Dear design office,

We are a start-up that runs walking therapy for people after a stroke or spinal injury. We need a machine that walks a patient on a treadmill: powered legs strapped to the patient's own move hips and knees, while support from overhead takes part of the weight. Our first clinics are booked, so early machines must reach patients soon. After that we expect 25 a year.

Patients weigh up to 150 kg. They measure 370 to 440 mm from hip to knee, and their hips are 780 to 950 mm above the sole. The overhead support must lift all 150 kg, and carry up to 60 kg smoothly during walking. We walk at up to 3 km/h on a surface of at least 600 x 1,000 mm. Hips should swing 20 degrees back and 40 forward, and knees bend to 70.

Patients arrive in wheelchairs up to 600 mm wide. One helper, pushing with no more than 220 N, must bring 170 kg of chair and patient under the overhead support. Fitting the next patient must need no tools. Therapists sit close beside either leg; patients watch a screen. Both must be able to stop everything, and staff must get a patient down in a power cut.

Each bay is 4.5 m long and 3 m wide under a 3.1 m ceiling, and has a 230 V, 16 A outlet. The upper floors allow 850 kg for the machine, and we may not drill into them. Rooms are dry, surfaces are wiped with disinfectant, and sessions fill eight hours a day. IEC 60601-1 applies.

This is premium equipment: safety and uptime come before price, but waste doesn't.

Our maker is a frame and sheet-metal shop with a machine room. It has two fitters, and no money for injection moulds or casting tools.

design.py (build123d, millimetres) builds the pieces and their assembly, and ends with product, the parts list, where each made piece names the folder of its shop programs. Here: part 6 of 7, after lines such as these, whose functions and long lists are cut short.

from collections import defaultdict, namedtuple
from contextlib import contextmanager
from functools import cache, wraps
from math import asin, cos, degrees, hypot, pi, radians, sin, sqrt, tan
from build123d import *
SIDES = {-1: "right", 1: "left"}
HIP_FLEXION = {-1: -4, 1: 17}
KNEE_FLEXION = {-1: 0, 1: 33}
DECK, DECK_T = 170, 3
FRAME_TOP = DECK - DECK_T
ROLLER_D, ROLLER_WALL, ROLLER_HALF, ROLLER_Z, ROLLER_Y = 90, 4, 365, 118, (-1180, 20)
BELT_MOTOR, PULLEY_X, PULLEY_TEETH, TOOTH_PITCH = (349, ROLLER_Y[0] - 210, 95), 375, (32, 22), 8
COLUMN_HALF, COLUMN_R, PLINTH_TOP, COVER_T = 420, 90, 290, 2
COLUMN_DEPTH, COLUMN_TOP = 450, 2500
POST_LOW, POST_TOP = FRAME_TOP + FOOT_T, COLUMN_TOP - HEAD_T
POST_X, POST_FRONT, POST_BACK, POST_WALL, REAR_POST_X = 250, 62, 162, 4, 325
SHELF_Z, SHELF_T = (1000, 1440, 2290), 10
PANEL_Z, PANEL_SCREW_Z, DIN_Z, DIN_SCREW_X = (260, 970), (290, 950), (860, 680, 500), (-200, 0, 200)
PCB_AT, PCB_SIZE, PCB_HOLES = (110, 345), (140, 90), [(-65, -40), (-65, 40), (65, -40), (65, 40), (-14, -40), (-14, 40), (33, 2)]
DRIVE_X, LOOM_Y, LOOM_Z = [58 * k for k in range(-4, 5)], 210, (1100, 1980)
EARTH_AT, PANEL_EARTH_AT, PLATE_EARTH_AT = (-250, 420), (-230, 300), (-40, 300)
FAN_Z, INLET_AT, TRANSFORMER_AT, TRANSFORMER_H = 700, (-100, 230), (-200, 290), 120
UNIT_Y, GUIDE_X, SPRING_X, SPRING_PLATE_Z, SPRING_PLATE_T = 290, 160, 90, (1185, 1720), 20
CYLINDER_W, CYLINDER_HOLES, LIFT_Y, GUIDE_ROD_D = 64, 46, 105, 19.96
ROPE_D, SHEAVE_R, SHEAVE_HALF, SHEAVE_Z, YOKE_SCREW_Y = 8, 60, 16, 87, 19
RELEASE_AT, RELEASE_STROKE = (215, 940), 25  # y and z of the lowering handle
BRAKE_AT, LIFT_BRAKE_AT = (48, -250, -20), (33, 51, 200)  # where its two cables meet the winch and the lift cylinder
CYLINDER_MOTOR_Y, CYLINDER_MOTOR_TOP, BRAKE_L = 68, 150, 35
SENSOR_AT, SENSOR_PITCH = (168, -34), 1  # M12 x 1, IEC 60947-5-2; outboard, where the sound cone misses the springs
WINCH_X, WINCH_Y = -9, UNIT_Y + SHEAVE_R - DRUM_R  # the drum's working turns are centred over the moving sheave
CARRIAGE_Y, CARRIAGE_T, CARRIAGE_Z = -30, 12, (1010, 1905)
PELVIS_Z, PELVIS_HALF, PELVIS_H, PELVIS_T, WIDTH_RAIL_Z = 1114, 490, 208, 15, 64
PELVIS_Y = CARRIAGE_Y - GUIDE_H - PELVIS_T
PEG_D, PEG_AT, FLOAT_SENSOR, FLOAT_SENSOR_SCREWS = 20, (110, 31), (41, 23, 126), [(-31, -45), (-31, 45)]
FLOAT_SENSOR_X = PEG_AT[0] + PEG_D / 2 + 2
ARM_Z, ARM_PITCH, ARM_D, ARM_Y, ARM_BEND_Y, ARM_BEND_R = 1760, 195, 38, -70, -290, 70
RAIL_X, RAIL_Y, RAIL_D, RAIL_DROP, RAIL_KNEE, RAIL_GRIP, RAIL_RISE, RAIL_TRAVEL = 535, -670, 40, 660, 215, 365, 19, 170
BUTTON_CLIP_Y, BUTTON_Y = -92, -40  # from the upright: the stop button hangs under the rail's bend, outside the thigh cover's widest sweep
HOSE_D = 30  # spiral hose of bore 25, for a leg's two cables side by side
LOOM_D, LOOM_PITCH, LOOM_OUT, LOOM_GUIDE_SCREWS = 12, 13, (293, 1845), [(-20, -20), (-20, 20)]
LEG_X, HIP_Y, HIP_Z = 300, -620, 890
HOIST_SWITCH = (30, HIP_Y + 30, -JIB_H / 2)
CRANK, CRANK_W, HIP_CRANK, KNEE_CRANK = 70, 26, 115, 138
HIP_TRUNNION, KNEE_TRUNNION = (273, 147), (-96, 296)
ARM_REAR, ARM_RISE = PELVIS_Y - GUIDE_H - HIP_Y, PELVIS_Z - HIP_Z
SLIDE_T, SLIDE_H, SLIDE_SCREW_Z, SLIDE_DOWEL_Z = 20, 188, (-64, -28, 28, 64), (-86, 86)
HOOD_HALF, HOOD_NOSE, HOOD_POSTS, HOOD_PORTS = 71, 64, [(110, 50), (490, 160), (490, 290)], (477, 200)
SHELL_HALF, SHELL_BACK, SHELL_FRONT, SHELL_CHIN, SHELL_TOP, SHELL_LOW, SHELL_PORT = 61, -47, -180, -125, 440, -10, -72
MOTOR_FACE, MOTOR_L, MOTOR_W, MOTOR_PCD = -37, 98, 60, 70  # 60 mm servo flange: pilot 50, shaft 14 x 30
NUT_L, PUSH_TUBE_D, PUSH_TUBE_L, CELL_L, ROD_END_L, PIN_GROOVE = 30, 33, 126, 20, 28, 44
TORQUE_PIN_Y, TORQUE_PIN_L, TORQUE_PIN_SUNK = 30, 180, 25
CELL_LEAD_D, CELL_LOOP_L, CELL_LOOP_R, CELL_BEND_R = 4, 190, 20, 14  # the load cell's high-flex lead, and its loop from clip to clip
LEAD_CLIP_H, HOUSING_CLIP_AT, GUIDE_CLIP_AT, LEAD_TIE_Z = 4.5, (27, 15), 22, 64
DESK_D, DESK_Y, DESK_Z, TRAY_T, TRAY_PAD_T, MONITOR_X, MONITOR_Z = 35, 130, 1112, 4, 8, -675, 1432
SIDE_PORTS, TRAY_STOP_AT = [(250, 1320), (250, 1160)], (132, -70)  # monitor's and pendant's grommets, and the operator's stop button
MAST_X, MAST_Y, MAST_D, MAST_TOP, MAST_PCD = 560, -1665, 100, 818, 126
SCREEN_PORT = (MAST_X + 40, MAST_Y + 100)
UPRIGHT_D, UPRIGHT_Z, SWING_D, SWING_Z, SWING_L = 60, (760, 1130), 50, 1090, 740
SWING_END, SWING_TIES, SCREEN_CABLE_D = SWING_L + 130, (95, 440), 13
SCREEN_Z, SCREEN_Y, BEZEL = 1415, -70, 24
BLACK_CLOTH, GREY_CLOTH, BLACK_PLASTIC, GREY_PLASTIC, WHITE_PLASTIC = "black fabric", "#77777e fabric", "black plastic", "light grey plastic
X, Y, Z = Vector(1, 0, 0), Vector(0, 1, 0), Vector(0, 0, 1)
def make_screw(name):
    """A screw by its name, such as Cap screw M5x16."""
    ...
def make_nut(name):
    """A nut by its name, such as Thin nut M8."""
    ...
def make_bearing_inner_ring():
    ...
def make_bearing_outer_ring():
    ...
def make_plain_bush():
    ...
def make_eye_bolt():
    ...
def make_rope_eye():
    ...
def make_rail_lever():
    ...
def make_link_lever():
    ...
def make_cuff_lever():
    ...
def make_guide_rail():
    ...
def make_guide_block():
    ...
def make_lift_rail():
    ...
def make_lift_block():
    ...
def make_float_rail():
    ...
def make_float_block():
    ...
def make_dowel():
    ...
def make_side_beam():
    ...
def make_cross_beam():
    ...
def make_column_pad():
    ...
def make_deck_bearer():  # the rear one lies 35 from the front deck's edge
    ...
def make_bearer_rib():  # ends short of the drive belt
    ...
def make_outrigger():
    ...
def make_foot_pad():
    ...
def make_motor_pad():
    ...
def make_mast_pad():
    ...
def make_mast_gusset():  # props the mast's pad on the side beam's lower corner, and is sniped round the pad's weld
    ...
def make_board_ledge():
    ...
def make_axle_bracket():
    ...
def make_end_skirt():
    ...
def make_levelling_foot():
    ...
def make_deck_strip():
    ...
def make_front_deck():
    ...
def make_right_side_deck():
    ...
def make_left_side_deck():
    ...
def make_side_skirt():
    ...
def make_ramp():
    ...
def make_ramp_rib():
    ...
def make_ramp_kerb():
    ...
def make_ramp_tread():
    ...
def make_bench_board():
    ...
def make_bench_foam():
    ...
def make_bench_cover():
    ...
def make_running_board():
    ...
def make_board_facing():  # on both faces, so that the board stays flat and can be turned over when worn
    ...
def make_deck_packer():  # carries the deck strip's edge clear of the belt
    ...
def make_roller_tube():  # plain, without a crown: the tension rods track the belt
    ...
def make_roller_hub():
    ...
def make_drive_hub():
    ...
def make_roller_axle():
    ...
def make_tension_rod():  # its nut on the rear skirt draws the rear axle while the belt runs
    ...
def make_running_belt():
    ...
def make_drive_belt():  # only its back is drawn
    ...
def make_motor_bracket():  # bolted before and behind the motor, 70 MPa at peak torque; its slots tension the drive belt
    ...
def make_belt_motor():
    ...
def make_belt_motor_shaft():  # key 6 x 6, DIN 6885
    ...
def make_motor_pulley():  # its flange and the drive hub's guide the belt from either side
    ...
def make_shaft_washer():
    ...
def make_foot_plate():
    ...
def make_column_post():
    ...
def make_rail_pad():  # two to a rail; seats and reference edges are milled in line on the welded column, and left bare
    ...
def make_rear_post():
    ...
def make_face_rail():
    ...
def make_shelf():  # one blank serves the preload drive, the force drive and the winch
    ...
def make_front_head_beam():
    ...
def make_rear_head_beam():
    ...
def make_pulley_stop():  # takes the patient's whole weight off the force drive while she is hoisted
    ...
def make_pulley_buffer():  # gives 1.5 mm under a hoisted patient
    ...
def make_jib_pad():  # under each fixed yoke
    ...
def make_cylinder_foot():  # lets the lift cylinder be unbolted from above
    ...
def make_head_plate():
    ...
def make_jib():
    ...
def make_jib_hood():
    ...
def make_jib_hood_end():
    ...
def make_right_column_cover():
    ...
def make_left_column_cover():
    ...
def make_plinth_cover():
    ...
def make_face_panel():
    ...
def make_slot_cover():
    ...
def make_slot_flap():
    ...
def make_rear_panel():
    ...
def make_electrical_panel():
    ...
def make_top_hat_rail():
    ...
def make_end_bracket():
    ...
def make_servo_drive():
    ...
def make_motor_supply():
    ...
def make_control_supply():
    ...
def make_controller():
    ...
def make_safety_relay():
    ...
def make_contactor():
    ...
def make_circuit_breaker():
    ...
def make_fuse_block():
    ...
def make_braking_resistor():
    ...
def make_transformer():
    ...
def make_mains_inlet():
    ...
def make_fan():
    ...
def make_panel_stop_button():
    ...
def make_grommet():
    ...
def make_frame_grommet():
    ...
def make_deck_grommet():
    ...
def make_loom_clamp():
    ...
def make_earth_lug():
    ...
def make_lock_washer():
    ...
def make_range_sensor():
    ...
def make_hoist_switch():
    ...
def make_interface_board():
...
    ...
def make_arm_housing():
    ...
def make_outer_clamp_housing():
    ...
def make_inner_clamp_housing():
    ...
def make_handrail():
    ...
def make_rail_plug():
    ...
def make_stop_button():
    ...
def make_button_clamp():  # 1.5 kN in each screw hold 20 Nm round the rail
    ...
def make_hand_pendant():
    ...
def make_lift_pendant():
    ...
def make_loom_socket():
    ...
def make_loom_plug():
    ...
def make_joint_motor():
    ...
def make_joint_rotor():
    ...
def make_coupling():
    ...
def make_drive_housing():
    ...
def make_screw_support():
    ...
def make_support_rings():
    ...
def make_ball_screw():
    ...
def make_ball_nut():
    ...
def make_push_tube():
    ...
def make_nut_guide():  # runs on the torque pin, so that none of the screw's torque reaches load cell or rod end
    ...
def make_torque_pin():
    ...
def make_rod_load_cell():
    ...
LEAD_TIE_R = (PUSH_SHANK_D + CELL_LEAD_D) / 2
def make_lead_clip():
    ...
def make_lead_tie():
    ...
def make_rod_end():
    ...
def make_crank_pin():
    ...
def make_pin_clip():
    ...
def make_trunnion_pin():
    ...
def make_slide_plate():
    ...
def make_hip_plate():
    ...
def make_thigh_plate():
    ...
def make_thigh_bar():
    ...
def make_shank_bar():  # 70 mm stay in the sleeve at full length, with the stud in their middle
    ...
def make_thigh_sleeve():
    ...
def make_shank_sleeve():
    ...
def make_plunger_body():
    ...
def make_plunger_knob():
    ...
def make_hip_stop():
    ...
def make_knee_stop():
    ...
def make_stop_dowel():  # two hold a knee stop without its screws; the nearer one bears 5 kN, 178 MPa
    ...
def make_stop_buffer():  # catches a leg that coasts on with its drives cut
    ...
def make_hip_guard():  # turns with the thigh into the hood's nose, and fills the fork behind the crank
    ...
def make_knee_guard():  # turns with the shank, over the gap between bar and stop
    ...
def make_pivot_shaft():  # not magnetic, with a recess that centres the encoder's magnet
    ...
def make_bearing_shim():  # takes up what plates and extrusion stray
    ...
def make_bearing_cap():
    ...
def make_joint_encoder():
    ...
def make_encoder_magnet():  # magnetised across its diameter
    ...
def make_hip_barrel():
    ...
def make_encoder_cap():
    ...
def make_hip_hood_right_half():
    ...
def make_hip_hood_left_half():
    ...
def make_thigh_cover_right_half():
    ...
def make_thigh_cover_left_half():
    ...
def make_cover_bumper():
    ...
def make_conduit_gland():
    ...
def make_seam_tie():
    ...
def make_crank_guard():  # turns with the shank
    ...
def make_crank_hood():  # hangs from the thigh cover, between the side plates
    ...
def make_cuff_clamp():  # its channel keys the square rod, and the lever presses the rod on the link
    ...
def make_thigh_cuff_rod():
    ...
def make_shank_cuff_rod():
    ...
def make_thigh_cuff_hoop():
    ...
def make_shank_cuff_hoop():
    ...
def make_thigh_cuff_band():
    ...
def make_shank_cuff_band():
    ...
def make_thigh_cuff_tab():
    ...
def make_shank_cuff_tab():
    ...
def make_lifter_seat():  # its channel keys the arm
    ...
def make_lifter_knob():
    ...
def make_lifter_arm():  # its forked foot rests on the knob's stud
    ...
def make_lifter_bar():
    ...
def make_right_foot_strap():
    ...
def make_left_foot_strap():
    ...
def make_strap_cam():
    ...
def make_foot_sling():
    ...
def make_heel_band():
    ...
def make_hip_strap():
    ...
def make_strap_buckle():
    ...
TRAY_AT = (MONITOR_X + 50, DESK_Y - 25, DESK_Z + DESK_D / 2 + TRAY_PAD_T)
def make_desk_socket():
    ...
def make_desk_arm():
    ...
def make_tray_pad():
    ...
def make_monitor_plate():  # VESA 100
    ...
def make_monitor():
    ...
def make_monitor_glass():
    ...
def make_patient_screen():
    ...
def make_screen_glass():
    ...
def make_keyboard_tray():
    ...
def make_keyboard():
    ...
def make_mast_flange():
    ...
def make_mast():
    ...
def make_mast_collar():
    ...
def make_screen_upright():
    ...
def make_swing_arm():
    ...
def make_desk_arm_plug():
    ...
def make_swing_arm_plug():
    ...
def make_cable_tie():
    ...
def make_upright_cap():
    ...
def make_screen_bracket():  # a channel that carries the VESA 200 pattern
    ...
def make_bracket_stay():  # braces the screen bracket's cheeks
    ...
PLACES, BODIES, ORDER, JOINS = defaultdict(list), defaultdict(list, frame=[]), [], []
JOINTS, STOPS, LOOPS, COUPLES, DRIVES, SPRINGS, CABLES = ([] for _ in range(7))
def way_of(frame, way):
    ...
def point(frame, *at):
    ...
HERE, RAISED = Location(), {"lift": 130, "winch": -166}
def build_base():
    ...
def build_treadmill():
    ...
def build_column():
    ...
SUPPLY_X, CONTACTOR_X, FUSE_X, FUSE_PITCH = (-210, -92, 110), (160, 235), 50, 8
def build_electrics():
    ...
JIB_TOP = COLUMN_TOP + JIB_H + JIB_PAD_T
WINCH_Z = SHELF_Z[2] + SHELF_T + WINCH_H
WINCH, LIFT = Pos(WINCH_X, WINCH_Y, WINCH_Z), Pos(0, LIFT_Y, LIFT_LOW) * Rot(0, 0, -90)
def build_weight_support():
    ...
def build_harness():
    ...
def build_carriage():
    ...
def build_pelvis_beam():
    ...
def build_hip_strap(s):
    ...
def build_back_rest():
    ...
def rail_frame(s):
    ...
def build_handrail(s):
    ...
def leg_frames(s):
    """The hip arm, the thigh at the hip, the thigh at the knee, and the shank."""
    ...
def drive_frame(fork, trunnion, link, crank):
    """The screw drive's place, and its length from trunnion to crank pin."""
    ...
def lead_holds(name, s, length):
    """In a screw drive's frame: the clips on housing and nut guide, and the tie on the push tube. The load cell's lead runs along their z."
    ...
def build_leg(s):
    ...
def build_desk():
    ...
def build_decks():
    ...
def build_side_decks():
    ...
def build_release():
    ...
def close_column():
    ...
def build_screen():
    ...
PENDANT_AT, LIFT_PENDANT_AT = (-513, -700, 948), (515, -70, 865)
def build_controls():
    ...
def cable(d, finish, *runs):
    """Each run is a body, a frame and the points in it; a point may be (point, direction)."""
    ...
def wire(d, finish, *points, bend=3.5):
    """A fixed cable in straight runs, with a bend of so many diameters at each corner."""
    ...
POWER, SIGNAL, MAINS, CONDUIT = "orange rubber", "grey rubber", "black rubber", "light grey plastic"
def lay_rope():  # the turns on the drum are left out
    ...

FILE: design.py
def wire_column():
    top, low = DIN_Z[0] + 65, DIN_Z[0] - 65  # the servo drives' terminals
    board = lambda x, y: (PCB_AT[0] + x, POST_BACK + 13.6, PCB_AT[1] - y)
    off = lambda p, y: (p[0], y, p[2])
    x, y = TRANSFORMER_AT
    wire(8, MAINS, (INLET_AT[0], 403, INLET_AT[1]), (INLET_AT[0], 350, INLET_AT[1]), (x + 92, y + 39, INLET_AT[1]))
    pin = (INLET_AT[0] - 30, 430, INLET_AT[1])
    for lug in ((EARTH_AT[0] + 18, EARTH_AT[1], POST_LOW + 3.5), (PANEL_EARTH_AT[0] + 18, COLUMN_DEPTH - COVER_T - 3.5, PANEL_EARTH_AT[1])):
        wire(4, "green rubber", pin, (pin[0] - 50, *pin[1:]), (lug[0] + 20, *lug[1:]), lug)
    lug = (PLATE_EARTH_AT[0] + 18, POST_BACK + 5.5, PLATE_EARTH_AT[1])
    wire(4, "green rubber", (INLET_AT[0] + 30, *pin[1:]), (lug[0] + 25, *pin[1:]), (lug[0] + 25, *lug[1:]), lug)
    wire(8, MAINS, (-135, 270, POST_LOW + TRANSFORMER_H), (-135, 270, 380), (0, 205, 380), (0, 205, DIN_Z[2] - 45))
    fused = lambda x, z: [(x, 241.5, DIN_Z[2] + z), (x, 360, DIN_Z[2] + z)]  # from the breaker
    first, second = CONTACTOR_X
    for x, y, z in zip(SUPPLY_X, (230, 220, 210), (-12, 0, 0)):
        wire(8, MAINS, *fused(8 if x > 0 else -8, z), (x, 360, DIN_Z[2] + z), (x, 321.5, DIN_Z[2] + z))
        wire(7, POWER, (x - 10, y, DIN_Z[2] + 62.5), (x - 10, y, 600), (first, y, 600), (first, y, DIN_Z[1] - 45))
    wire(6, MAINS, *fused(-8, 15), (-220, 360, DIN_Z[2] + 15), (-220, 360, DIN_Z[1]), (-220, 284.5, DIN_Z[1]))

    # The 48 V bus, and a fused feeder to each drive
    wire(12, POWER, (first - 8, 261.5, DIN_Z[1] + 10), (first - 8, 310, DIN_Z[1] + 10), (second + 8, 310, DIN_Z[1] + 10), (second + 8, 261.5, DIN_Z[1] + 10))
    wire(12, POWER, (second, 261.5, DIN_Z[1] - 18), (second, 310, DIN_Z[1] - 18), (FUSE_X, 310, DIN_Z[1] - 18), (FUSE_X, 249.5, DIN_Z[1] - 18))
    wire(7, POWER, (second, 210, DIN_Z[1] - 45), (second, 210, DIN_Z[2] + 62.5))
    for k, x in enumerate(DRIVE_X):
        fuse, y = FUSE_X + FUSE_PITCH * (k - 4), 228 - 8 * abs(k - 5)
        wire(7, POWER, (fuse, y, DIN_Z[1] + 45), *[(fuse, y, low - 30), (x, y, low - 30)] * (fuse != x), (x, y, low))

    # EtherCAT, 24 V and the torque-off pair go to one drive each, and on from drive to drive
    for a, b in zip(DRIVE_X, DRIVE_X[1:]):
        for y in (178, 190):
            wire(5, SIGNAL, (a + 8, y, top), (a + 8, y, top + 22), (b - 8, y, top + 22), (b - 8, y, top))
    wire(5, SIGNAL, (-58, 178, DIN_Z[1] + 50), (-58, 178, low))
    wire(5, SIGNAL, (-220, 178, DIN_Z[1] + 62.5), (-220, 178, low))
    wire(4, SIGNAL, (110, 178, DIN_Z[1] + 50), (110, 178, low))
    wire(4, SIGNAL, (-188.5, 200, DIN_Z[1] + 30), (-140, 200, DIN_Z[1] + 30))
    wire(4, SIGNAL, (-205, 182, DIN_Z[1] - 62.5), (-205, 182, 595), (110, 182, 595), (110, 182, DIN_Z[1] - 50))
    wire(4, SIGNAL, (121.5, 200, DIN_Z[1] + 30), (first - 22.5, 200, DIN_Z[1] + 30))
    wire(4, SIGNAL, (110, 240, DIN_Z[1] + 50), (110, 240, DIN_Z[1] + 72), (second, 240, DIN_Z[1] + 72), (second, 240, DIN_Z[1] + 45))

    # The board's supply, the two watchdog channels, RS-485 and the fan
    down = lambda x, half, y, z, gap, to: [(x, y, DIN_Z[1] - half), (x, y, z), (gap, y, z), (gap, y, to)]
    terminal = lambda x, edge: [off(board(x, edge * y), POST_BACK + 18) for y in (64, 43)]
    wire(4, SIGNAL, *down(-220, 62.5, 195, 580, 26, 425), *terminal(-50, -1))
    wire(4, SIGNAL, *down(110, 50, 195, 610, 42, 425), *terminal(0, -1))
    wire(4, SIGNAL, *down(110, 50, 203, 610, 42, 275), *terminal(0, 1))
    wire(4, SIGNAL, *down(-10, 50, 195, 610, 34, 425), off(board(-25, -37), 195), board(-25, -37))
    wire(4, SIGNAL, board(-50, 37), off(board(-50, 37), 410), (board(-50, 0)[0], 410, FAN_Z), (-110, 435, FAN_Z), (-140, 435, FAN_Z))

    # Motor cables
    wire(8, POWER, (DRIVE_X[2], 249.5, DIN_Z[0]), (DRIVE_X[2], 358, DIN_Z[0]), (0, 358, DIN_Z[0]), (0, 358, SHELF_Z[0] - PRELOAD_CASE + 150))
    wire(8, POWER, (DRIVE_X[3], 225, top), (DRIVE_X[3], 225, 965), (-225, 358, 965), (-225, 358, 1560), (-30, 358, 1560))
    wire(8, POWER, (DRIVE_X[4], 225, top), (DRIVE_X[4], 225, 965), (225, 325, 965), *[(x, y, WINCH_Z + BRAKE_AT[2]) for x, y in ((225, 325), (225, 190), (WINCH_X + 140, 190))])
    wire(8, POWER, (DRIVE_X[5], 249.5, 890), (DRIVE_X[5], 290, 890), (310, 290, 890), (310, 35, 780), (310, 35, 520),
         (CYLINDER_MOTOR_Y, 35, 520), (CYLINDER_MOTOR_Y, LIFT_Y, 480), (CYLINDER_MOTOR_Y, LIFT_Y, LIFT_LOW + CYLINDER_MOTOR_TOP + 2 * BRAKE_L))
    wire(10, POWER, (DRIVE_X[6], 249.5, 840), (DRIVE_X[6], 330, 840), (DRIVE_X[6], 330, 72), (385, 330, 72), (385, ROLLER_Y[0] + 130, 72), (385, ROLLER_Y[0] + 50, 56),
         (385, ROLLER_Y[0] - 90, 56), (60, ROLLER_Y[0] - 90, 56), (60, BELT_MOTOR[1], BELT_MOTOR[2]), (BELT_MOTOR[0] - 230, *BELT_MOTOR[1:]))

    # Sensors, stop buttons and screens
    wire(4, SIGNAL, board(62, -20), off(board(62, -20), 350), (270, 350, board(62, -20)[2]), (270, 350, 2465), (5, 380, 2465), (5, 380, JIB_TOP + 20),
         (40, 330, JIB_TOP + 16), (40, -400, JIB_TOP + 16), (40, -490, JIB_TOP + SHEAVE_Z), (40, HIP_Y + SHEAVE_R + 15, JIB_TOP + SHEAVE_Z))
    wire(4, SIGNAL, board(62, -5), off(board(62, -5), 360), (280, 360, board(62, -5)[2]), (280, 360, 2450), (-5, 384, 2450), (-5, 384, COLUMN_TOP + 45), (30, 300, COLUMN_TOP + 45), (*HOIST_SWITCH[:2], COLUMN_TOP + 45), (*HOIST_SWITCH[:2], COLUMN_TOP + 16))
    x, y = SENSOR_AT[0], UNIT_Y + SENSOR_AT[1]
    wire(4, SIGNAL, board(62, 10), off(board(62, 10), y), (262, y, board(62, 10)[2]), (262, y, 1510), (x, y, 1510), (x, y, SHELF_Z[1] + SHELF_T + 26))
    wire(4, SIGNAL, board(62, 25), off(board(62, 25), 235), (272, 235, board(62, 25)[2]), (272, 235, 1385), (-x, 225, 1385), (-x, y, 1385), (-x, y, SHELF_Z[1] - 26))
    (y, monitor), (_, pendant) = SIDE_PORTS
    button = Vector(TRAY_AT) + Vector(*TRAY_STOP_AT, TRAY_T)
    wire(4, SIGNAL, (110, 281.5, DIN_Z[1] + 20), (110, 400, DIN_Z[1] + 60), (-290, 400, 790), (-290, y, 900), (-290, y, pendant - 5),
         (-COLUMN_HALF - 30, y, pendant - 5), (-COLUMN_HALF - 30, y - 60, button.Z - 70), button - Z * 70, button)
    to_monitor = lambda x, z: [(x, 320, 800), (x, 320, z), (-340, y, z), (-560, y, z), (-560, DESK_Y - DESK_D / 2 - 3, z)]
    wire(6, SIGNAL, (-100, 249.5, DIN_Z[1]), (-100, 320, DIN_Z[1]), *to_monitor(-275, monitor + 3))
    wire(5, POWER, (-240, 284.5, DIN_Z[1] + 20), (-240, 320, DIN_Z[1] + 20), *to_monitor(-283, monitor - 3))
    wire(5, SIGNAL, (110, 281.5, DIN_Z[1]), (110, 410, DIN_Z[1] + 50), (-305, 410, 780), (-305, y, 900), (-305, y, pendant), (-COLUMN_HALF - 10, y, pendant))
    wire(5, SIGNAL, (110, 246, DIN_Z[1] - 50), (110, 246, 605), (295, 246, 605), (295, y, 900), (295, y, pendant), (COLUMN_HALF + 10, y, pendant))  # to the left stop button
    wire(5, SIGNAL, (-125, 249.5, DIN_Z[1] + 20), (-125, 380, DIN_Z[1] + 20), (-298, 380, 770), (-298, y + 5, 900), (-298, y + 5, pendant), (-COLUMN_HALF - 10, y + 5, pendant))
    x, y, z = TRAY_AT
    wire(4, MAINS, (x - 100, y - 25, z + 25), (x - 100, y + 30, z + 25), (x - 100, y + 30, monitor + 10), (x - 100, DESK_Y - DESK_D / 2 - 3, monitor + 10))
    x, y = SCREEN_PORT
    to_screen = lambda k: [(k - 20, 300 + k, 250), (k - 20, 300 + k, 38), (x + k, 300 + k, 38), (x + k, 300 + k, FRAME_TOP - 44), (x + k, y, FRAME_TOP - 44), (x + k, y, DECK + 10)]
    wire(7, SIGNAL, (-50, 249.5, DIN_Z[1] - 20), (-50, 345, DIN_Z[1] - 20), (-50, 345, 400), *to_screen(-3))  # both are tied under the outriggers
    wire(6, MAINS, *fused(8, -20), (8, 360, 400), *to_screen(4))
    cable(SCREEN_CABLE_D, CONDUIT, ("frame", HERE, ((x, y, DECK + 10), Z), (MAST_X - 20, MAST_Y + 75, 330), (MAST_X - 60, MAST_Y + 25, 540), (MAST_X - 40, MAST_Y + 55, 740), ((MAST_X + 15, MAST_Y + 65, 900), Z)),
          ("screen arm", Pos(MAST_X, MAST_Y, SWING_Z), *[((x, 0, -(SWING_D + SCREEN_CABLE_D) / 2), X) for x in SWING_TIES], (600, 0, -62), (SWING_L - 50, 40, -50), ((SWING_L, 45, 60), Z), ((SWING_L, SCREEN_Y, 160), -Y)))


def loom_way(s, k):
    """The way of a side's cable k: up the post, through a hanging loop and the loom guide, and down out of the arm housing."""
    (x, z), top, more = LOOM_OUT, LOOM_Z[1], LOOM_PITCH * k
    z += more - LOOM_PITCH / 2
    return [("frame", HERE, *[((s * DRIVE_X[-1], LOOM_Y + more, height), Z) for height in (LOOM_Z[0] - 20, top + 20)],
             ((s * 305, 290, top + 100 - more), X * s + Y), ((s * (385 - more), 370, top + 20), -Z)),
            ("carriage", HERE, ((s * (385 - more), 240, z - 300), -Y), ((s * (385 - more), 110, z - 80), Z), ((s * 335, 58, z), X * -s - Y * 0.4), ((s * x, 12, z), -Y), ((s * x, -6, z), -Y),
             ((s * (x - (8, 0, 0)[k]), -40 - more, z - 38 - more), -Z), ((s * (x - (11.5, 0, 6)[k]), -41, ARM_Z - 100), -Z), ((s * 258, -47, ARM_Z - 170), X * -s - Z * 1.5))]

def cell_lead(name, s, at, length):
    """A load cell's lead: round the housing's edge, through a loop that takes up the whole stroke, and along the push tube."""
    fixed, moving, tie = lead_holds(name, s, length)
    hang, flank, gap = way_of(fixed, Z), way_of(moving, Z), moving.position - fixed.position
    r, cell = CELL_LOOP_R, PUSH_TUBE_L + CELL_L / 2 - LEAD_TIE_Z
    edge = HOUSING_CLIP_AT[1] - (TORQUE_PIN_Y + 10 if hang.Y < 0 else MOTOR_W / 2) - 2 * CELL_LEAD_D
    drop = (CELL_LOOP_L - (pi - 2) * r - gap.Z + gap.dot(hang)) / 2
    enter, leave = (moving.position + flank * (6 * hang.Y + along) for along in (-12, 12))  # straight past the nut guide's hub
    return [(f"{name} drive", at * fixed, ((0, -CELL_BEND_R, edge), Y), ((0, 0, edge + CELL_BEND_R), Z), ((0, 0, drop), Z), ((0, r, drop + r), Y)),
            (f"{name} rod", at * fixed, ((0, gap.Z - r, drop + r), Y)),
            (f"{name} rod", at, (enter, flank), (leave, flank), (leave + (flank + Z) * CELL_BEND_R, Z)),
            (f"{name} rod", at * tie, *[((0, LEAD_TIE_R, z), Z) for z in (0, cell - CELL_BEND_R)], ((0, 10, cell), Z - Y))]


def wire_leg(s):
    side = SIDES[s]
    hip, thigh, knee, shank = leg_frames(s)
    arm, lower = f"{side} hip arm", f"{side} lower thigh"
    for k in range(2):  # a hybrid cable for each joint: 3 x 2.5 mm2 and screened pairs
        cable(LOOM_D, MAINS, ("frame", HERE, ((s * DRIVE_X[-1 - k] + s * 15 * k, LOOM_Y + LOOM_PITCH * k, DIN_Z[0] + 65), Z)), *loom_way(s, k))
    socket_z = ARM_RISE + SLIDE_H / 2
    cable(HOSE_D, BLACK_PLASTIC, ("carriage", HERE, loom_way(s, 0)[1][-1], (s * 185, -110, 1330)),
          (arm, hip, (s * -150, 425, 230), ((s * -135, 340, 175), X * s * 0.6 - Y), (s * -60, 290, 250), (s * 5, 360, 415), ((0, 420, 440), Y), ((0, HOOD_PORTS[0], socket_z + 46), -Z)))
    root = (0, HOOD_PORTS[0], socket_z - 20), -Z
    (hip_drive, hip_length), (knee_drive, knee_length) = drive_frame(hip, HIP_TRUNNION, thigh, HIP_CRANK), drive_frame(knee, KNEE_TRUNNION, shank, KNEE_CRANK)
    socket = (0, MOTOR_W / 2 + 7, MOTOR_FACE - 62), Z
    cable(8, POWER, (arm, hip, root, (0, 462, 200)), (f"{side} hip drive", hip_drive, socket))
    cable(CELL_LEAD_D, SIGNAL, (arm, hip, root, (0, 420, 245)), *cell_lead(f"{side} hip", s, hip_drive, hip_length))
    cable(4, SIGNAL, (arm, hip, root, (s * 20, 440, 235), (s * 56, 380, 185), (s * 58, 250, 95), (s * 52, 130, 28), (s * 47.5, 85, 0), (s * 47.5, 58, -18), (s * 55, 35, -42), (s * 59, 16, -54),
                      ((s * 59, 0, -38), Z), ((s * 58, 0, -20), Z)))
    cable(18, CONDUIT, (arm, hip, root, (s * -18, 468, 185), (s * -18, 400, 122), (s * -8, 275, 85), ((0, HOOD_PORTS[1], 22), -Z - Y * 0.3), (s * 40, 170, -85), (s * 115, 110, s * 15 - 145), (s * 182, 40, s * 15 - 95)),
          (lower, knee, (s * 172, -30, SHELL_TOP - 30), ((s * 62, SHELL_PORT, SHELL_TOP + 68), X * -s), ((0, SHELL_PORT, SHELL_TOP + 14), -Z), ((0, SHELL_PORT, SHELL_TOP - 4), -Z)))
    root = (0, SHELL_PORT, SHELL_TOP - 4), -Z
    cable(8, POWER, (lower, knee, root), (f"{side} knee drive", knee_drive, socket))
    cable(CELL_LEAD_D, SIGNAL, (lower, knee, root, (s * -22, -52, 370)), *cell_lead(f"{side} knee", s, knee_drive, knee_length))
    cable(4, SIGNAL, (lower, knee, root, (s * 30, -60, 380), (s * 51, -50, 300), (s * 51, -48, 110), (s * 52, -42, 45), ((s * 52, -14, 14), Y - Z)))


def wire_controls():
    button, hang = rail_frame(-1) * Pos(0, BUTTON_Y, -RAIL_DROP), Vector(PENDANT_AT)
    cable(12, CONDUIT, ("right handrail", button, ((0, 25, -50), Y), ((0, 71, -96), -Z)), ("hand pendant", HERE, (hang, -Z)))
    for s, side in SIDES.items():
        cable(7, MAINS, (f"{side} handrail", rail_frame(s) * Pos(0, BUTTON_Y, -RAIL_DROP), ((0, 26, -66), Y), ((0, 56, -96), -Z), ((0, 30, -360), -Z)),
              ("frame", HERE, (s * 600, -420, 760), (s * 600, 60, 960), ((s * (COLUMN_HALF + 60), *SIDE_PORTS[1]), X * -s), ((s * (COLUMN_HALF + 10), *SIDE_PORTS[1]), X * -s)))
    x, top = LIFT_PENDANT_AT[0], PELVIS_Z + PELVIS_H / 2 + 8
    cable(5, CONDUIT, ("frame", HERE, ((-20, 232, DIN_Z[1] + 50), Z), (50, 244, 780), (200, 275, 880), ((DRIVE_X[-1], 250, SHELF_Z[0]), Z)), *loom_way(1, 2),
          ("carriage", HERE, ((245, CARRIAGE_Y - 8, 1500), -Z), (250, CARRIAGE_Y - 8, 1340)),
          ("pelvis beam", HERE, ((340, PELVIS_Y - 5, top), X), ((490, PELVIS_Y - 15, top), X), ((x + 2, PELVIS_Y - 63, 1170), -Z), ((x, PELVIS_Y - 63, 1080), -Z)), ("lift pendant", HERE, (LIFT_PENDANT_AT, -Z)))
    x, top = -FLOAT_SENSOR_X - 20, PELVIS_Z + PEG_AT[1] + FLOAT_SENSOR[2] / 2
    cable(5, CONDUIT, ("frame", HERE, ((DRIVE_X[5], 205, DIN_Z[0] + 65), Z), ((DRIVE_X[5] - 50, 205, 980), -X), ((-150, 205, 980), -X), (-205, 246, 980), ((DRIVE_X[0], 250, SHELF_Z[0] + SHELF_T), Z)),
          *loom_way(-1, 2), ("carriage", HERE, (-200, CARRIAGE_Y - 6, 1480), ((x, CARRIAGE_Y - 6, 1320), -Z), ((x, CARRIAGE_Y - 12, top), -Z)))  # from the lift's drive to the float sensor

    # The two Bowden cables of the emergency lowering
    (y, z), winch, lift = RELEASE_AT, point(WINCH, BRAKE_AT), point(LIFT, LIFT_BRAKE_AT)
    leave = lambda up: [(x, y, z + 3 * up) for x in (RELEASE_STROKE + 32 - COLUMN_HALF, -300)]
    wire(6, BLACK_PLASTIC, *leave(1), (-300, y, winch.Z), (-130, y, winch.Z), (-130, winch.Y, winch.Z), winch, bend=10)
    wire(6, BLACK_PLASTIC, *leave(-1), (-300, y, 780), (-300, 35, 720), (-300, 35, 580), (lift.X, 50, 580), lift, bend=10)


def lay_cables():
    lay_rope()
    wire_column()
    wire_controls()
    for s in SIDES:
        wire_leg(s)


def lay_out():
    build_base()
    build_treadmill()
    build_decks()
    build_column()
    build_electrics()
    build_weight_support()
    build_carriage()
    build_side_decks()
    build_pelvis_beam()
    for s in SIDES:
        build_hip_strap(s)
    for s in SIDES:
        build_leg(s)
    build_back_rest()
    for s in SIDES:
        build_handrail(s)
    build_desk()
    build_release()
    close_column()
    build_harness()
    build_controls()
    build_screen()
    lay_cables()
    on = {j["moves"]: j["on"] for j in JOINTS}
    depth = lambda body: 1 + depth(on[body]) if body in on else 0
    JOINTS.sort(key=lambda j: depth(j["moves"]))


def stride(right, left, belt):
    """One key of the gait: each leg's hip and knee flexion, and the drive roller's angle."""
    rise = -16 if abs(right[0] - left[0]) > 30 else 16  # the pelvis dips when the legs are apart, and the moving sheave gives the rope
    move = {"belt": belt, "pelvis float": rise, "unloading": -rise / 2}
    for s, (hip, knee) in zip(SIDES, (right, left)):
        move |= {f"{SIDES[s]} hip": hip - HIP_FLEXION[s], f"{SIDES[s]} knee": knee - KNEE_FLEXION[s]}
    return {"move": move, "seconds": 0.55, "steady": True}


GAIT = [(26, 6), (3, 16), (-14, 8), (24, 56)]  # heel strike, mid stance, toe off, mid swing

if __name__ == "__main__":
    lay_out()
    assembly = Compound(children=[
        *[at * make_side_beam() for at in PLACES["Side beam"]],  # Side beam
        *[at * make_cross_beam() for at in PLACES["Cross beam"]],  # Cross beam
        *[at * make_column_pad() for at in PLACES["Column pad"]],  # Column pad
        *[at * make_deck_bearer() for at in PLACES["Deck bearer"]],  # Deck bearer
        *[at * make_bearer_rib() for at in PLACES["Bearer rib"]],  # Bearer rib
        *[at * make_motor_pad() for at in PLACES["Motor pad"]],  # Motor pad
        *[at * make_board_ledge() for at in PLACES["Board ledge"]],  # Board ledge
        *[at * make_axle_bracket() for at in PLACES["Axle bracket"]],  # Axle bracket
        *[at * make_outrigger() for at in PLACES["Outrigger"]],  # Outrigger
        *[at * make_foot_pad() for at in PLACES["Foot pad"]],  # Foot pad
        *[at * make_mast_pad() for at in PLACES["Mast pad"]],  # Mast pad
        *[at * make_mast_gusset() for at in PLACES["Mast gusset"]],  # Mast gusset
        *[at * make_end_skirt() for at in PLACES["End skirt"]],  # End skirt
        *[at * make_levelling_foot() for at in PLACES["Levelling foot"]],  # Levelling foot
        *[at * make_nut("Thin nut M16") for at in PLACES["Thin nut M16"]],  # Thin nut M16
        *[at * make_frame_grommet() for at in PLACES["Frame grommet"]],  # Frame grommet
        *[at * make_running_board() for at in PLACES["Running board"]],  # Running board
        *[at * make_board_facing() for at in PLACES["Board facing"]],  # Board facing
        *[at * make_roller_tube() for at in PLACES["Roller tube"]],  # Roller tube
        *[at * make_roller_hub() for at in PLACES["Roller hub"]],  # Roller hub
        *[at * make_drive_hub() for at in PLACES["Drive hub"]],  # Drive hub
        *[at * make_bearing_outer_ring() for at in PLACES["Bearing outer ring"]],  # Bearing outer ring
        *[at * make_bearing_inner_ring() for at in PLACES["Bearing inner ring"]],  # Bearing inner ring
        *[at * make_roller_axle() for at in PLACES["Roller axle"]],  # Roller axle
        *[at * make_running_belt() for at in PLACES["Running belt"]],  # Running belt
        *[at * make_screw("Button screw M5x30") for at in PLACES["Button screw M5x30"]],  # Button screw M5x30
        *[at * make_deck_packer() for at in PLACES["Deck packer"]],  # Deck packer
        *[at * make_belt_motor() for at in PLACES["Belt motor"]],  # Belt motor
        *[at * make_belt_motor_shaft() for at in PLACES["Belt motor shaft"]],  # Belt motor shaft
        *[at * make_motor_bracket() for at in PLACES["Motor bracket"]],  # Motor bracket
        *[at * make_screw("Cap screw M6x16") for at in PLACES["Cap screw M6x16"]],  # Cap screw M6x16
        *[at * make_motor_pulley() for at in PLACES["Motor pulley"]],  # Motor pulley
        *[at * make_shaft_washer() for at in PLACES["Shaft washer"]],  # Shaft washer
        *[at * make_screw("Button screw M8x16") for at in PLACES["Button screw M8x16"]],  # Button screw M8x16
        *[at * make_drive_belt() for at in PLACES["Drive belt"]],  # Drive belt
        *[at * make_screw("Hex screw M8x50") for at in PLACES["Hex screw M8x50"]],  # Hex screw M8x50
        *[at * make_tension_rod() for at in PLACES["Tension rod"]],  # Tension rod
        *[at * make_nut("Nut M8") for at in PLACES["Nut M8"]],  # Nut M8
        *[at * make_deck_strip() for at in PLACES["Deck strip"]],  # Deck strip
        *[at * make_front_deck() for at in PLACES["Front deck"]],  # Front deck
        *[at * make_screw("Button screw M4x8") for at in PLACES["Button screw M4x8"]],  # Button screw M4x8
        *[at * make_foot_plate() for at in PLACES["Foot plate"]],  # Foot plate
        *[at * make_column_post() for at in PLACES["Column post"]],  # Column post
        *[at * make_rail_pad() for at in PLACES["Rail pad"]],  # Rail pad
        *[at * make_shelf() for at in PLACES["Shelf"]],  # Shelf
        *[at * make_rear_post() for at in PLACES["Rear post"]],  # Rear post
        *[at * make_face_rail() for at in PLACES["Face rail"]],  # Face rail
        *[at * make_desk_socket() for at in PLACES["Desk socket"]],  # Desk socket
        *[at * make_pulley_stop() for at in PLACES["Pulley stop"]],  # Pulley stop
        *[at * make_front_head_beam() for at in PLACES["Front head beam"]],  # Front head beam
        *[at * make_rear_head_beam() for at in PLACES["Rear head beam"]],  # Rear head beam
        *[at * make_head_plate() for at in PLACES["Head plate"]],  # Head plate
        *[at * make_jib() for at in PLACES["Jib"]],  # Jib
        *[at * make_jib_pad() for at in PLACES["Jib pad"]],  # Jib pad
        *[at * make_screw("Cap screw M12x30") for at in PLACES["Cap screw M12x30"]],  # Cap screw M12x30
        *[at * make_lift_cylinder() for at in PLACES["Lift cylinder"]],  # Lift cylinder
        *[at * make_lift_rod() for at in PLACES["Lift rod"]],  # Lift rod
        *[at * make_cylinder_foot() for at in PLACES["Cylinder foot"]],  # Cylinder foot
        *[at * make_screw("Cap screw M6x20") for at in PLACES["Cap screw M6x20"]],  # Cap screw M6x20
        *[at * make_screw("Cap screw M8x20") for at in PLACES["Cap screw M8x20"]],  # Cap screw M8x20
        *[at * make_electrical_panel() for at in PLACES["Electrical panel"]],  # Electrical panel
        *[at * make_top_hat_rail() for at in PLACES["Top hat rail"]],  # Top hat rail
        *[at * make_nut("Nut M4") for at in PLACES["Nut M4"]],  # Nut M4
        *[at * make_servo_drive() for at in PLACES["Servo drive"]],  # Servo drive
        *[at * make_end_bracket() for at in PLACES["End bracket"]],  # End bracket
        *[at * make_control_supply() for at in PLACES["Control supply"]],  # Control supply
        *[at * make_controller() for at in PLACES["Controller"]],  # Controller
        *[at * make_fuse_block() for at in PLACES["Fuse block"]],  # Fuse block
        *[at * make_safety_relay() for at in PLACES["Safety relay"]],  # Safety relay
        *[at * make_contactor() for at in PLACES["Contactor"]],  # Contactor
        *[at * make_motor_supply() for at in PLACES["Motor supply"]],  # Motor supply
        *[at * make_circuit_breaker() for at in PLACES["Circuit breaker"]],  # Circuit breaker
        *[at * make_braking_resistor() for at in PLACES["Braking resistor"]],  # Braking resistor
        *[at * make_board_spacer() for at in PLACES["Board spacer"]],  # Board spacer
        *[at * make_nut("Nut M3") for at in PLACES["Nut M3"]],  # Nut M3
        *[at * make_lock_washer() for at in PLACES["Lock washer"]],  # Lock washer
        *[at * make_earth_lug() for at in PLACES["Earth lug"]],  # Earth lug
        *[at * make_screw("Cap screw M6x12") for at in PLACES["Cap screw M6x12"]],  # Cap screw M6x12
        *[at * make_nut("Nut M6") for at in PLACES["Nut M6"]],  # Nut M6
        *[at * make_interface_board() for at in PLACES["Interface board"]],  # Interface board
        *[at * make_screw("Cap screw M3x6") for at in PLACES["Cap screw M3x6"]],  # Cap screw M3x6
        *[at * make_screw("Cap screw M5x8") for at in PLACES["Cap screw M5x8"]],  # Cap screw M5x8
        *[at * make_transformer() for at in PLACES["Transformer"]],  # Transformer
        *[at * make_screw("Cap screw M10x30") for at in PLACES["Cap screw M10x30"]],  # Cap screw M10x30
        *[at * make_loom_clamp() for at in PLACES["Loom clamp"]],  # Loom clamp
        *[at * make_screw("Cap screw M5x12") for at in PLACES["Cap screw M5x12"]],  # Cap screw M5x12
        *[at * make_preload_cylinder() for at in PLACES["Preload cylinder"]],  # Preload cylinder
        *[at * make_preload_rod() for at in PLACES["Preload rod"]],  # Preload rod
        *[at * make_force_cylinder() for at in PLACES["Force cylinder"]],  # Force cylinder
        *[at * make_force_rod() for at in PLACES["Force rod"]],  # Force rod
        *[at * make_spring_plate() for at in PLACES["Spring plate"]],  # Spring plate
        *[at * make_guide_bush() for at in PLACES["Guide bush"]],  # Guide bush
        *[at * make_eye_bolt() for at in PLACES["Eye bolt"]],  # Eye bolt
        *[at * make_screw("Cap screw M10x40") for at in PLACES["Cap screw M10x40"]],  # Cap screw M10x40
        *[at * make_unloading_spring() for at in PLACES["Unloading spring"]],  # Unloading spring
        *[at * make_set_collar() for at in PLACES["Set collar"]],  # Set collar
        *[at * make_pulley_buffer() for at in PLACES["Pulley buffer"]],  # Pulley buffer
        *[at * make_guide_rod() for at in PLACES["Guide rod"]],  # Guide rod
        *[at * make_screw("Set screw M6x10") for at in PLACES["Set screw M6x10"]],  # Set screw M6x10
        *[at * make_range_sensor() for at in PLACES["Range sensor"]],  # Range sensor
        *[at * make_sheave_yoke() for at in PLACES["Sheave yoke"]],  # Sheave yoke
        *[at * make_screw("Cap screw M8x16") for at in PLACES["Cap screw M8x16"]],  # Cap screw M8x16
        *[at * make_sheave() for at in PLACES["Sheave"]],  # Sheave
        *[at * make_sheave_spacer() for at in PLACES["Sheave spacer"]],  # Sheave spacer
        *[at * make_sheave_pin() for at in PLACES["Sheave pin"]],  # Sheave pin
        *[at * make_screw("Cap screw M6x60") for at in PLACES["Cap screw M6x60"]],  # Cap screw M6x60
        *[at * make_rope_load_cell() for at in PLACES["Rope load cell"]],  # Rope load cell
        *[at * make_winch_gearmotor() for at in PLACES["Winch gearmotor"]],  # Winch gearmotor
        *[at * make_winch_shaft() for at in PLACES["Winch shaft"]],  # Winch shaft
        *[at * make_winch_drum() for at in PLACES["Winch drum"]],  # Winch drum
        *[at * make_lift_rail() for at in PLACES["Lift rail"]],  # Lift rail
        *[at * make_lift_block() for at in PLACES["Lift block"]],  # Lift block
        *[at * make_guide_rail() for at in PLACES["Guide rail"]],  # Guide rail
        *[at * make_screw("Cap screw M5x16") for at in PLACES["Cap screw M5x16"]],  # Cap screw M5x16
        *[at * make_guide_block() for at in PLACES["Guide block"]],  # Guide block
        *[at * make_lift_yoke() for at in PLACES["Lift yoke"]],  # Lift yoke
        *[at * make_lift_bracket() for at in PLACES["Lift bracket"]],  # Lift bracket
        *[at * make_screw("Cap screw M10x20") for at in PLACES["Cap screw M10x20"]],  # Cap screw M10x20
        *[at * make_face_panel() for at in PLACES["Face panel"]],  # Face panel
        *[at * make_slot_cover() for at in PLACES["Slot cover"]],  # Slot cover
        *[at * make_slot_flap() for at in PLACES["Slot flap"]],  # Slot flap
        *[at * make_plinth_cover() for at in PLACES["Plinth cover"]],  # Plinth cover
        *[at * make_right_column_cover() for at in PLACES["Right column cover"]],  # Right column cover
        *[at * make_left_column_cover() for at in PLACES["Left column cover"]],  # Left column cover
        *[at * make_carriage_plate() for at in PLACES["Carriage plate"]],  # Carriage plate
        *[at * make_arm_root() for at in PLACES["Arm root"]],  # Arm root
        *[at * make_right_side_arm() for at in PLACES["Right side arm"]],  # Right side arm
        *[at * make_clamp_spine() for at in PLACES["Clamp spine"]],  # Clamp spine
        *[at * make_rail_clamp() for at in PLACES["Rail clamp"]],  # Rail clamp
        *[at * make_rail_guide() for at in PLACES["Rail guide"]],  # Rail guide
        *[at * make_tapped_lug() for at in PLACES["Tapped lug"]],  # Tapped lug
        *[at * make_plain_lug() for at in PLACES["Plain lug"]],  # Plain lug
        *[at * make_loom_guide() for at in PLACES["Loom guide"]],  # Loom guide
        *[at * make_screw("Cap screw M4x16") for at in PLACES["Cap screw M4x16"]],  # Cap screw M4x16
        *[at * make_arm_housing() for at in PLACES["Arm housing"]],  # Arm housing
        *[at * make_screw("Cap screw M4x12") for at in PLACES["Cap screw M4x12"]],  # Cap screw M4x12
        *[at * make_left_side_arm() for at in PLACES["Left side arm"]],  # Left side arm
        *[at * make_float_rail() for at in PLACES["Float rail"]],  # Float rail
        *[at * make_screw("Cap screw M5x20") for at in PLACES["Cap screw M5x20"]],  # Cap screw M5x20
        *[at * make_float_block() for at in PLACES["Float block"]],  # Float block
        *[at * make_spring_post() for at in PLACES["Spring post"]],  # Spring post
        *[at * make_float_spring() for at in PLACES["Float spring"]],  # Float spring
        *[at * make_float_sensor() for at in PLACES["Float sensor"]],  # Float sensor
        *[at * make_nut("Thin nut M8") for at in PLACES["Thin nut M8"]],  # Thin nut M8
        *[at * make_screw("Button screw M6x25") for at in PLACES["Button screw M6x25"]],  # Button screw M6x25
        *[at * make_right_side_deck() for at in PLACES["Right side deck"]],  # Right side deck
        *[at * make_side_skirt() for at in PLACES["Side skirt"]],  # Side skirt
        *[at * make_bench_board() for at in PLACES["Bench board"]],  # Bench board
        *[at * make_bench_foam() for at in PLACES["Bench foam"]],  # Bench foam
        *[at * make_bench_cover() for at in PLACES["Bench cover"]],  # Bench cover
        *[at * make_screw("Tapping screw 4.2x13") for at in PLACES["Tapping screw 4.2x13"]],  # Tapping screw 4.2x13
        *[at * make_left_side_deck() for at in PLACES["Left side deck"]],  # Left side deck
        *[at * make_deck_grommet() for at in PLACES["Deck grommet"]],  # Deck grommet
        *[at * make_ramp() for at in PLACES["Ramp"]],  # Ramp
        *[at * make_ramp_rib() for at in PLACES["Ramp rib"]],  # Ramp rib
        *[at * make_ramp_kerb() for at in PLACES["Ramp kerb"]],  # Ramp kerb
        *[at * make_ramp_tread() for at in PLACES["Ramp tread"]],  # Ramp tread
        *[at * make_screw("Button screw M4x12") for at in PLACES["Button screw M4x12"]],  # Button screw M4x12
        *[at * make_pelvis_beam() for at in PLACES["Pelvis beam"]],  # Pelvis beam
        *[at * make_float_peg() for at in PLACES["Float peg"]],  # Float peg
        *[at * make_screw("Cap screw M8x30") for at in PLACES["Cap screw M8x30"]],  # Cap screw M8x30
        *[at * make_back_sleeve() for at in PLACES["Back sleeve"]],  # Back sleeve
        *[at * make_trim_screw() for at in PLACES["Trim screw"]],  # Trim screw
        *[at * make_spring_shoe() for at in PLACES["Spring shoe"]],  # Spring shoe
        *[at * make_screw("Cap screw M6x30") for at in PLACES["Cap screw M6x30"]],  # Cap screw M6x30
        *[at * make_beam_cover() for at in PLACES["Beam cover"]],  # Beam cover
        *[at * make_screw("Button screw M4x10") for at in PLACES["Button screw M4x10"]],  # Button screw M4x10
        *[at * make_width_screw() for at in PLACES["Width screw"]],  # Width screw
        *[at * make_width_nut() for at in PLACES["Width nut"]],  # Width nut
        *[at * make_beam_end() for at in PLACES["Beam end"]],  # Beam end
        *[at * make_plain_bush() for at in PLACES["Plain bush"]],  # Plain bush
        *[at * make_screw("Cap screw M6x25") for at in PLACES["Cap screw M6x25"]],  # Cap screw M6x25
        *[at * make_width_collar() for at in PLACES["Width collar"]],  # Width collar
        *[at * make_screw("Set screw M5x6") for at in PLACES["Set screw M5x6"]],  # Set screw M5x6
        *[at * make_width_crank() for at in PLACES["Width crank"]],  # Width crank
        *[at * make_strap_buckle() for at in PLACES["Strap buckle"]],  # Strap buckle
        *[at * make_hip_strap() for at in PLACES["Hip strap"]],  # Hip strap
        *[at * make_screw("Button screw M5x10") for at in PLACES["Button screw M5x10"]],  # Button screw M5x10
        *[at * make_slide_plate() for at in PLACES["Slide plate"]],  # Slide plate
        *[at * make_screw("Cap screw M5x25") for at in PLACES["Cap screw M5x25"]],  # Cap screw M5x25
        *[at * make_screw("Cap screw M5x30") for at in PLACES["Cap screw M5x30"]],  # Cap screw M5x30
        *[at * make_hip_plate() for at in PLACES["Hip plate"]],  # Hip plate
        *[at * make_hip_stop() for at in PLACES["Hip stop"]],  # Hip stop
        *[at * make_stop_buffer() for at in PLACES["Stop buffer"]],  # Stop buffer
        *[at * make_screw("Button screw M5x25") for at in PLACES["Button screw M5x25"]],  # Button screw M5x25
        *[at * make_dowel() for at in PLACES["Dowel"]],  # Dowel
        *[at * make_hip_guard() for at in PLACES["Hip guard"]],  # Hip guard
        *[at * make_ball_screw() for at in PLACES["Ball screw"]],  # Ball screw
        *[at * make_ball_nut() for at in PLACES["Ball nut"]],  # Ball nut
        *[at * make_screw_support() for at in PLACES["Screw support"]],  # Screw support
        *[at * make_support_rings() for at in PLACES["Support rings"]],  # Support rings
        *[at * make_coupling() for at in PLACES["Coupling"]],  # Coupling
        *[at * make_screw("Set screw M4x8") for at in PLACES["Set screw M4x8"]],  # Set screw M4x8
        *[at * make_drive_housing() for at in PLACES["Drive housing"]],  # Drive housing
        *[at * make_joint_motor() for at in PLACES["Joint motor"]],  # Joint motor
        *[at * make_joint_rotor() for at in PLACES["Joint rotor"]],  # Joint rotor
        *[at * make_push_tube() for at in PLACES["Push tube"]],  # Push tube
        *[at * make_nut_guide() for at in PLACES["Nut guide"]],  # Nut guide
        *[at * make_torque_pin() for at in PLACES["Torque pin"]],  # Torque pin
        *[at * make_rod_load_cell() for at in PLACES["Rod load cell"]],  # Rod load cell
        *[at * make_rod_end() for at in PLACES["Rod end"]],  # Rod end
        *[at * make_lead_clip() for at in PLACES["Lead clip"]],  # Lead clip
        *[at * make_lead_tie() for at in PLACES["Lead tie"]],  # Lead tie
        *[at * make_thigh_sleeve() for at in PLACES["Thigh sleeve"]],  # Thigh sleeve
        *[at * make_thigh_plate() for at in PLACES["Thigh plate"]],  # Thigh plate
        *[at * make_knee_stop() for at in PLACES["Knee stop"]],  # Knee stop
        *[at * make_stop_dowel() for at in PLACES["Stop dowel"]],  # Stop dowel
        *[at * make_shank_bar() for at in PLACES["Shank bar"]],  # Shank bar
        *[at * make_crank_pin() for at in PLACES["Crank pin"]],  # Crank pin
        *[at * make_pin_clip() for at in PLACES["Pin clip"]],  # Pin clip
        *[at * make_link_lever() for at in PLACES["Link lever"]],  # Link lever
        *[at * make_trunnion_pin() for at in PLACES["Trunnion pin"]],  # Trunnion pin
        *[at * make_pivot_shaft() for at in PLACES["Pivot shaft"]],  # Pivot shaft
        *[at * make_knee_guard() for at in PLACES["Knee guard"]],  # Knee guard
        *[at * make_crank_guard() for at in PLACES["Crank guard"]],  # Crank guard
        *[at * make_bearing_shim() for at in PLACES["Bearing shim"]],  # Bearing shim
        *[at * make_encoder_magnet() for at in PLACES["Encoder magnet"]],  # Encoder magnet
        *[at * make_joint_encoder() for at in PLACES["Joint encoder"]],  # Joint encoder
        *[at * make_bearing_cap() for at in PLACES["Bearing cap"]],  # Bearing cap
        *[at * make_thigh_bar() for at in PLACES["Thigh bar"]],  # Thigh bar
        *[at * make_plunger_body() for at in PLACES["Plunger body"]],  # Plunger body
        *[at * make_plunger_knob() for at in PLACES["Plunger knob"]],  # Plunger knob
        *[at * make_encoder_cap() for at in PLACES["Encoder cap"]],  # Encoder cap
        *[at * make_screw("Cap screw M4x30") for at in PLACES["Cap screw M4x30"]],  # Cap screw M4x30
        *[at * make_hip_barrel() for at in PLACES["Hip barrel"]],  # Hip barrel
        *[at * make_shank_sleeve() for at in PLACES["Shank sleeve"]],  # Shank sleeve
        *[at * make_cuff_clamp() for at in PLACES["Cuff clamp"]],  # Cuff clamp
        *[at * make_thigh_cuff_hoop() for at in PLACES["Thigh cuff hoop"]],  # Thigh cuff hoop
        *[at * make_thigh_cuff_rod() for at in PLACES["Thigh cuff rod"]],  # Thigh cuff rod
        *[at * make_thigh_cuff_band() for at in PLACES["Thigh cuff band"]],  # Thigh cuff band
        *[at * make_thigh_cuff_tab() for at in PLACES["Thigh cuff tab"]],  # Thigh cuff tab
        *[at * make_cuff_lever() for at in PLACES["Cuff lever"]],  # Cuff lever
        *[at * make_screw("Cap screw M5x35") for at in PLACES["Cap screw M5x35"]],  # Cap screw M5x35
        *[at * make_shank_cuff_hoop() for at in PLACES["Shank cuff hoop"]],  # Shank cuff hoop
        *[at * make_shank_cuff_rod() for at in PLACES["Shank cuff rod"]],  # Shank cuff rod
        *[at * make_shank_cuff_band() for at in PLACES["Shank cuff band"]],  # Shank cuff band

        *[at * make_shank_cuff_tab() for at in PLACES["Shank cuff tab"]],  # Shank cuff tab
        *[at * make_loom_socket() for at in PLACES["Loom socket"]],  # Loom socket
        *[at * make_loom_plug() for at in PLACES["Loom plug"]],  # Loom plug
        *[at * make_hood_spacer() for at in PLACES["Hood spacer"]],  # Hood spacer
        *[at * make_hip_hood_right_half() for at in PLACES["Hip hood right half"]],  # Hip hood right half
        *[at * make_cover_spacer() for at in PLACES["Cover spacer"]],  # Cover spacer
        *[at * make_hip_hood_left_half() for at in PLACES["Hip hood left half"]],  # Hip hood left half
        *[at * make_thigh_cover_right_half() for at in PLACES["Thigh cover right half"]],  # Thigh cover right half
        *[at * make_seam_tie() for at in PLACES["Seam tie"]],  # Seam tie
        *[at * make_crank_hood() for at in PLACES["Crank hood"]],  # Crank hood
        *[at * make_conduit_gland() for at in PLACES["Conduit gland"]],  # Conduit gland
        *[at * make_screw("Tapping screw 2.9x9.5") for at in PLACES["Tapping screw 2.9x9.5"]],  # Tapping screw 2.9x9.5
        *[at * make_thigh_cover_left_half() for at in PLACES["Thigh cover left half"]],  # Thigh cover left half
        *[at * make_cover_bumper() for at in PLACES["Cover bumper"]],  # Cover bumper
        *[at * make_lifter_arm() for at in PLACES["Lifter arm"]],  # Lifter arm
        *[at * make_lifter_seat() for at in PLACES["Lifter seat"]],  # Lifter seat
        *[at * make_lifter_knob() for at in PLACES["Lifter knob"]],  # Lifter knob
        *[at * make_lifter_bar() for at in PLACES["Lifter bar"]],  # Lifter bar
        *[at * make_strap_cam() for at in PLACES["Strap cam"]],  # Strap cam
        *[at * make_right_foot_strap() for at in PLACES["Right foot strap"]],  # Right foot strap
        *[at * make_foot_sling() for at in PLACES["Foot sling"]],  # Foot sling
        *[at * make_heel_band() for at in PLACES["Heel band"]],  # Heel band
        *[at * make_left_foot_strap() for at in PLACES["Left foot strap"]],  # Left foot strap
        *[at * make_back_rod() for at in PLACES["Back rod"]],  # Back rod
        *[at * make_cushion_plate() for at in PLACES["Cushion plate"]],  # Cushion plate
        *[at * make_back_cushion() for at in PLACES["Back cushion"]],  # Back cushion
        *[at * make_pelvis_belt() for at in PLACES["Pelvis belt"]],  # Pelvis belt
        *[at * make_handrail() for at in PLACES["Handrail"]],  # Handrail
        *[at * make_outer_clamp_housing() for at in PLACES["Outer clamp housing"]],  # Outer clamp housing
        *[at * make_inner_clamp_housing() for at in PLACES["Inner clamp housing"]],  # Inner clamp housing
        *[at * make_lever_sleeve() for at in PLACES["Lever sleeve"]],  # Lever sleeve
        *[at * make_rail_lever() for at in PLACES["Rail lever"]],  # Rail lever
        *[at * make_rail_plug() for at in PLACES["Rail plug"]],  # Rail plug
        *[at * make_grommet() for at in PLACES["Grommet"]],  # Grommet
        *[at * make_desk_arm() for at in PLACES["Desk arm"]],  # Desk arm
        *[at * make_tray_pad() for at in PLACES["Tray pad"]],  # Tray pad
        *[at * make_monitor_plate() for at in PLACES["Monitor plate"]],  # Monitor plate
        *[at * make_monitor() for at in PLACES["Monitor"]],  # Monitor
        *[at * make_monitor_glass() for at in PLACES["Monitor glass"]],  # Monitor glass
        *[at * make_desk_arm_plug() for at in PLACES["Desk arm plug"]],  # Desk arm plug
        *[at * make_keyboard_tray() for at in PLACES["Keyboard tray"]],  # Keyboard tray
        *[at * make_screw("Button screw M5x12") for at in PLACES["Button screw M5x12"]],  # Button screw M5x12
        *[at * make_keyboard() for at in PLACES["Keyboard"]],  # Keyboard
        *[at * make_panel_stop_button() for at in PLACES["Panel stop button"]],  # Panel stop button
        *[at * make_screw("Cap screw M6x55") for at in PLACES["Cap screw M6x55"]],  # Cap screw M6x55
        *[at * make_screw("Set screw M6x8") for at in PLACES["Set screw M6x8"]],  # Set screw M6x8
        *[at * make_release_bush() for at in PLACES["Release bush"]],  # Release bush
        *[at * make_release_handle() for at in PLACES["Release handle"]],  # Release handle
        *[at * make_rear_panel() for at in PLACES["Rear panel"]],  # Rear panel
        *[at * make_fan() for at in PLACES["Fan"]],  # Fan
        *[at * make_mains_inlet() for at in PLACES["Mains inlet"]],  # Mains inlet
        *[at * make_fairlead() for at in PLACES["Fairlead"]],  # Fairlead
        *[at * make_hoist_switch() for at in PLACES["Hoist switch"]],  # Hoist switch
        *[at * make_jib_hood() for at in PLACES["Jib hood"]],  # Jib hood
        *[at * make_jib_hood_end() for at in PLACES["Jib hood end"]],  # Jib hood end
        *[at * make_spreader() for at in PLACES["Spreader"]],  # Spreader
        *[at * make_spreader_pad() for at in PLACES["Spreader pad"]],  # Spreader pad
        *[at * make_rope_eye() for at in PLACES["Rope eye"]],  # Rope eye
        *[at * make_rope_thimble() for at in PLACES["Rope thimble"]],  # Rope thimble
        *[at * make_nut("Nut M10") for at in PLACES["Nut M10"]],  # Nut M10
        *[at * make_riser_hook() for at in PLACES["Riser hook"]],  # Riser hook
        *[at * make_riser() for at in PLACES["Riser"]],  # Riser
        *[at * make_harness() for at in PLACES["Harness"]],  # Harness
        *[at * make_stop_button() for at in PLACES["Stop button"]],  # Stop button
        *[at * make_button_clamp() for at in PLACES["Button clamp"]],  # Button clamp
        *[at * make_screw("Button screw M5x16") for at in PLACES["Button screw M5x16"]],  # Button screw M5x16
        *[at * make_hand_pendant() for at in PLACES["Hand pendant"]],  # Hand pendant
        *[at * make_lift_pendant() for at in PLACES["Lift pendant"]],  # Lift pendant
        *[at * make_mast_flange() for at in PLACES["Mast flange"]],  # Mast flange
        *[at * make_mast() for at in PLACES["Mast"]],  # Mast
        *[at * make_mast_collar() for at in PLACES["Mast collar"]],  # Mast collar
        *[at * make_screw("Set screw M8x20") for at in PLACES["Set screw M8x20"]],  # Set screw M8x20
        *[at * make_screw("Cap screw M8x25") for at in PLACES["Cap screw M8x25"]],  # Cap screw M8x25
        *[at * make_screen_upright() for at in PLACES["Screen upright"]],  # Screen upright
        *[at * make_swing_arm() for at in PLACES["Swing arm"]],  # Swing arm
        *[at * make_screen_bracket() for at in PLACES["Screen bracket"]],  # Screen bracket
        *[at * make_bracket_stay() for at in PLACES["Bracket stay"]],  # Bracket stay
        *[at * make_upright_cap() for at in PLACES["Upright cap"]],  # Upright cap
        *[at * make_patient_screen() for at in PLACES["Patient screen"]],  # Patient screen
        *[at * make_screen_glass() for at in PLACES["Screen glass"]],  # Screen glass
        *[at * make_swing_arm_plug() for at in PLACES["Swing arm plug"]],  # Swing arm plug
        *[at * make_cable_tie() for at in PLACES["Cable tie"]],  # Cable tie
    ])
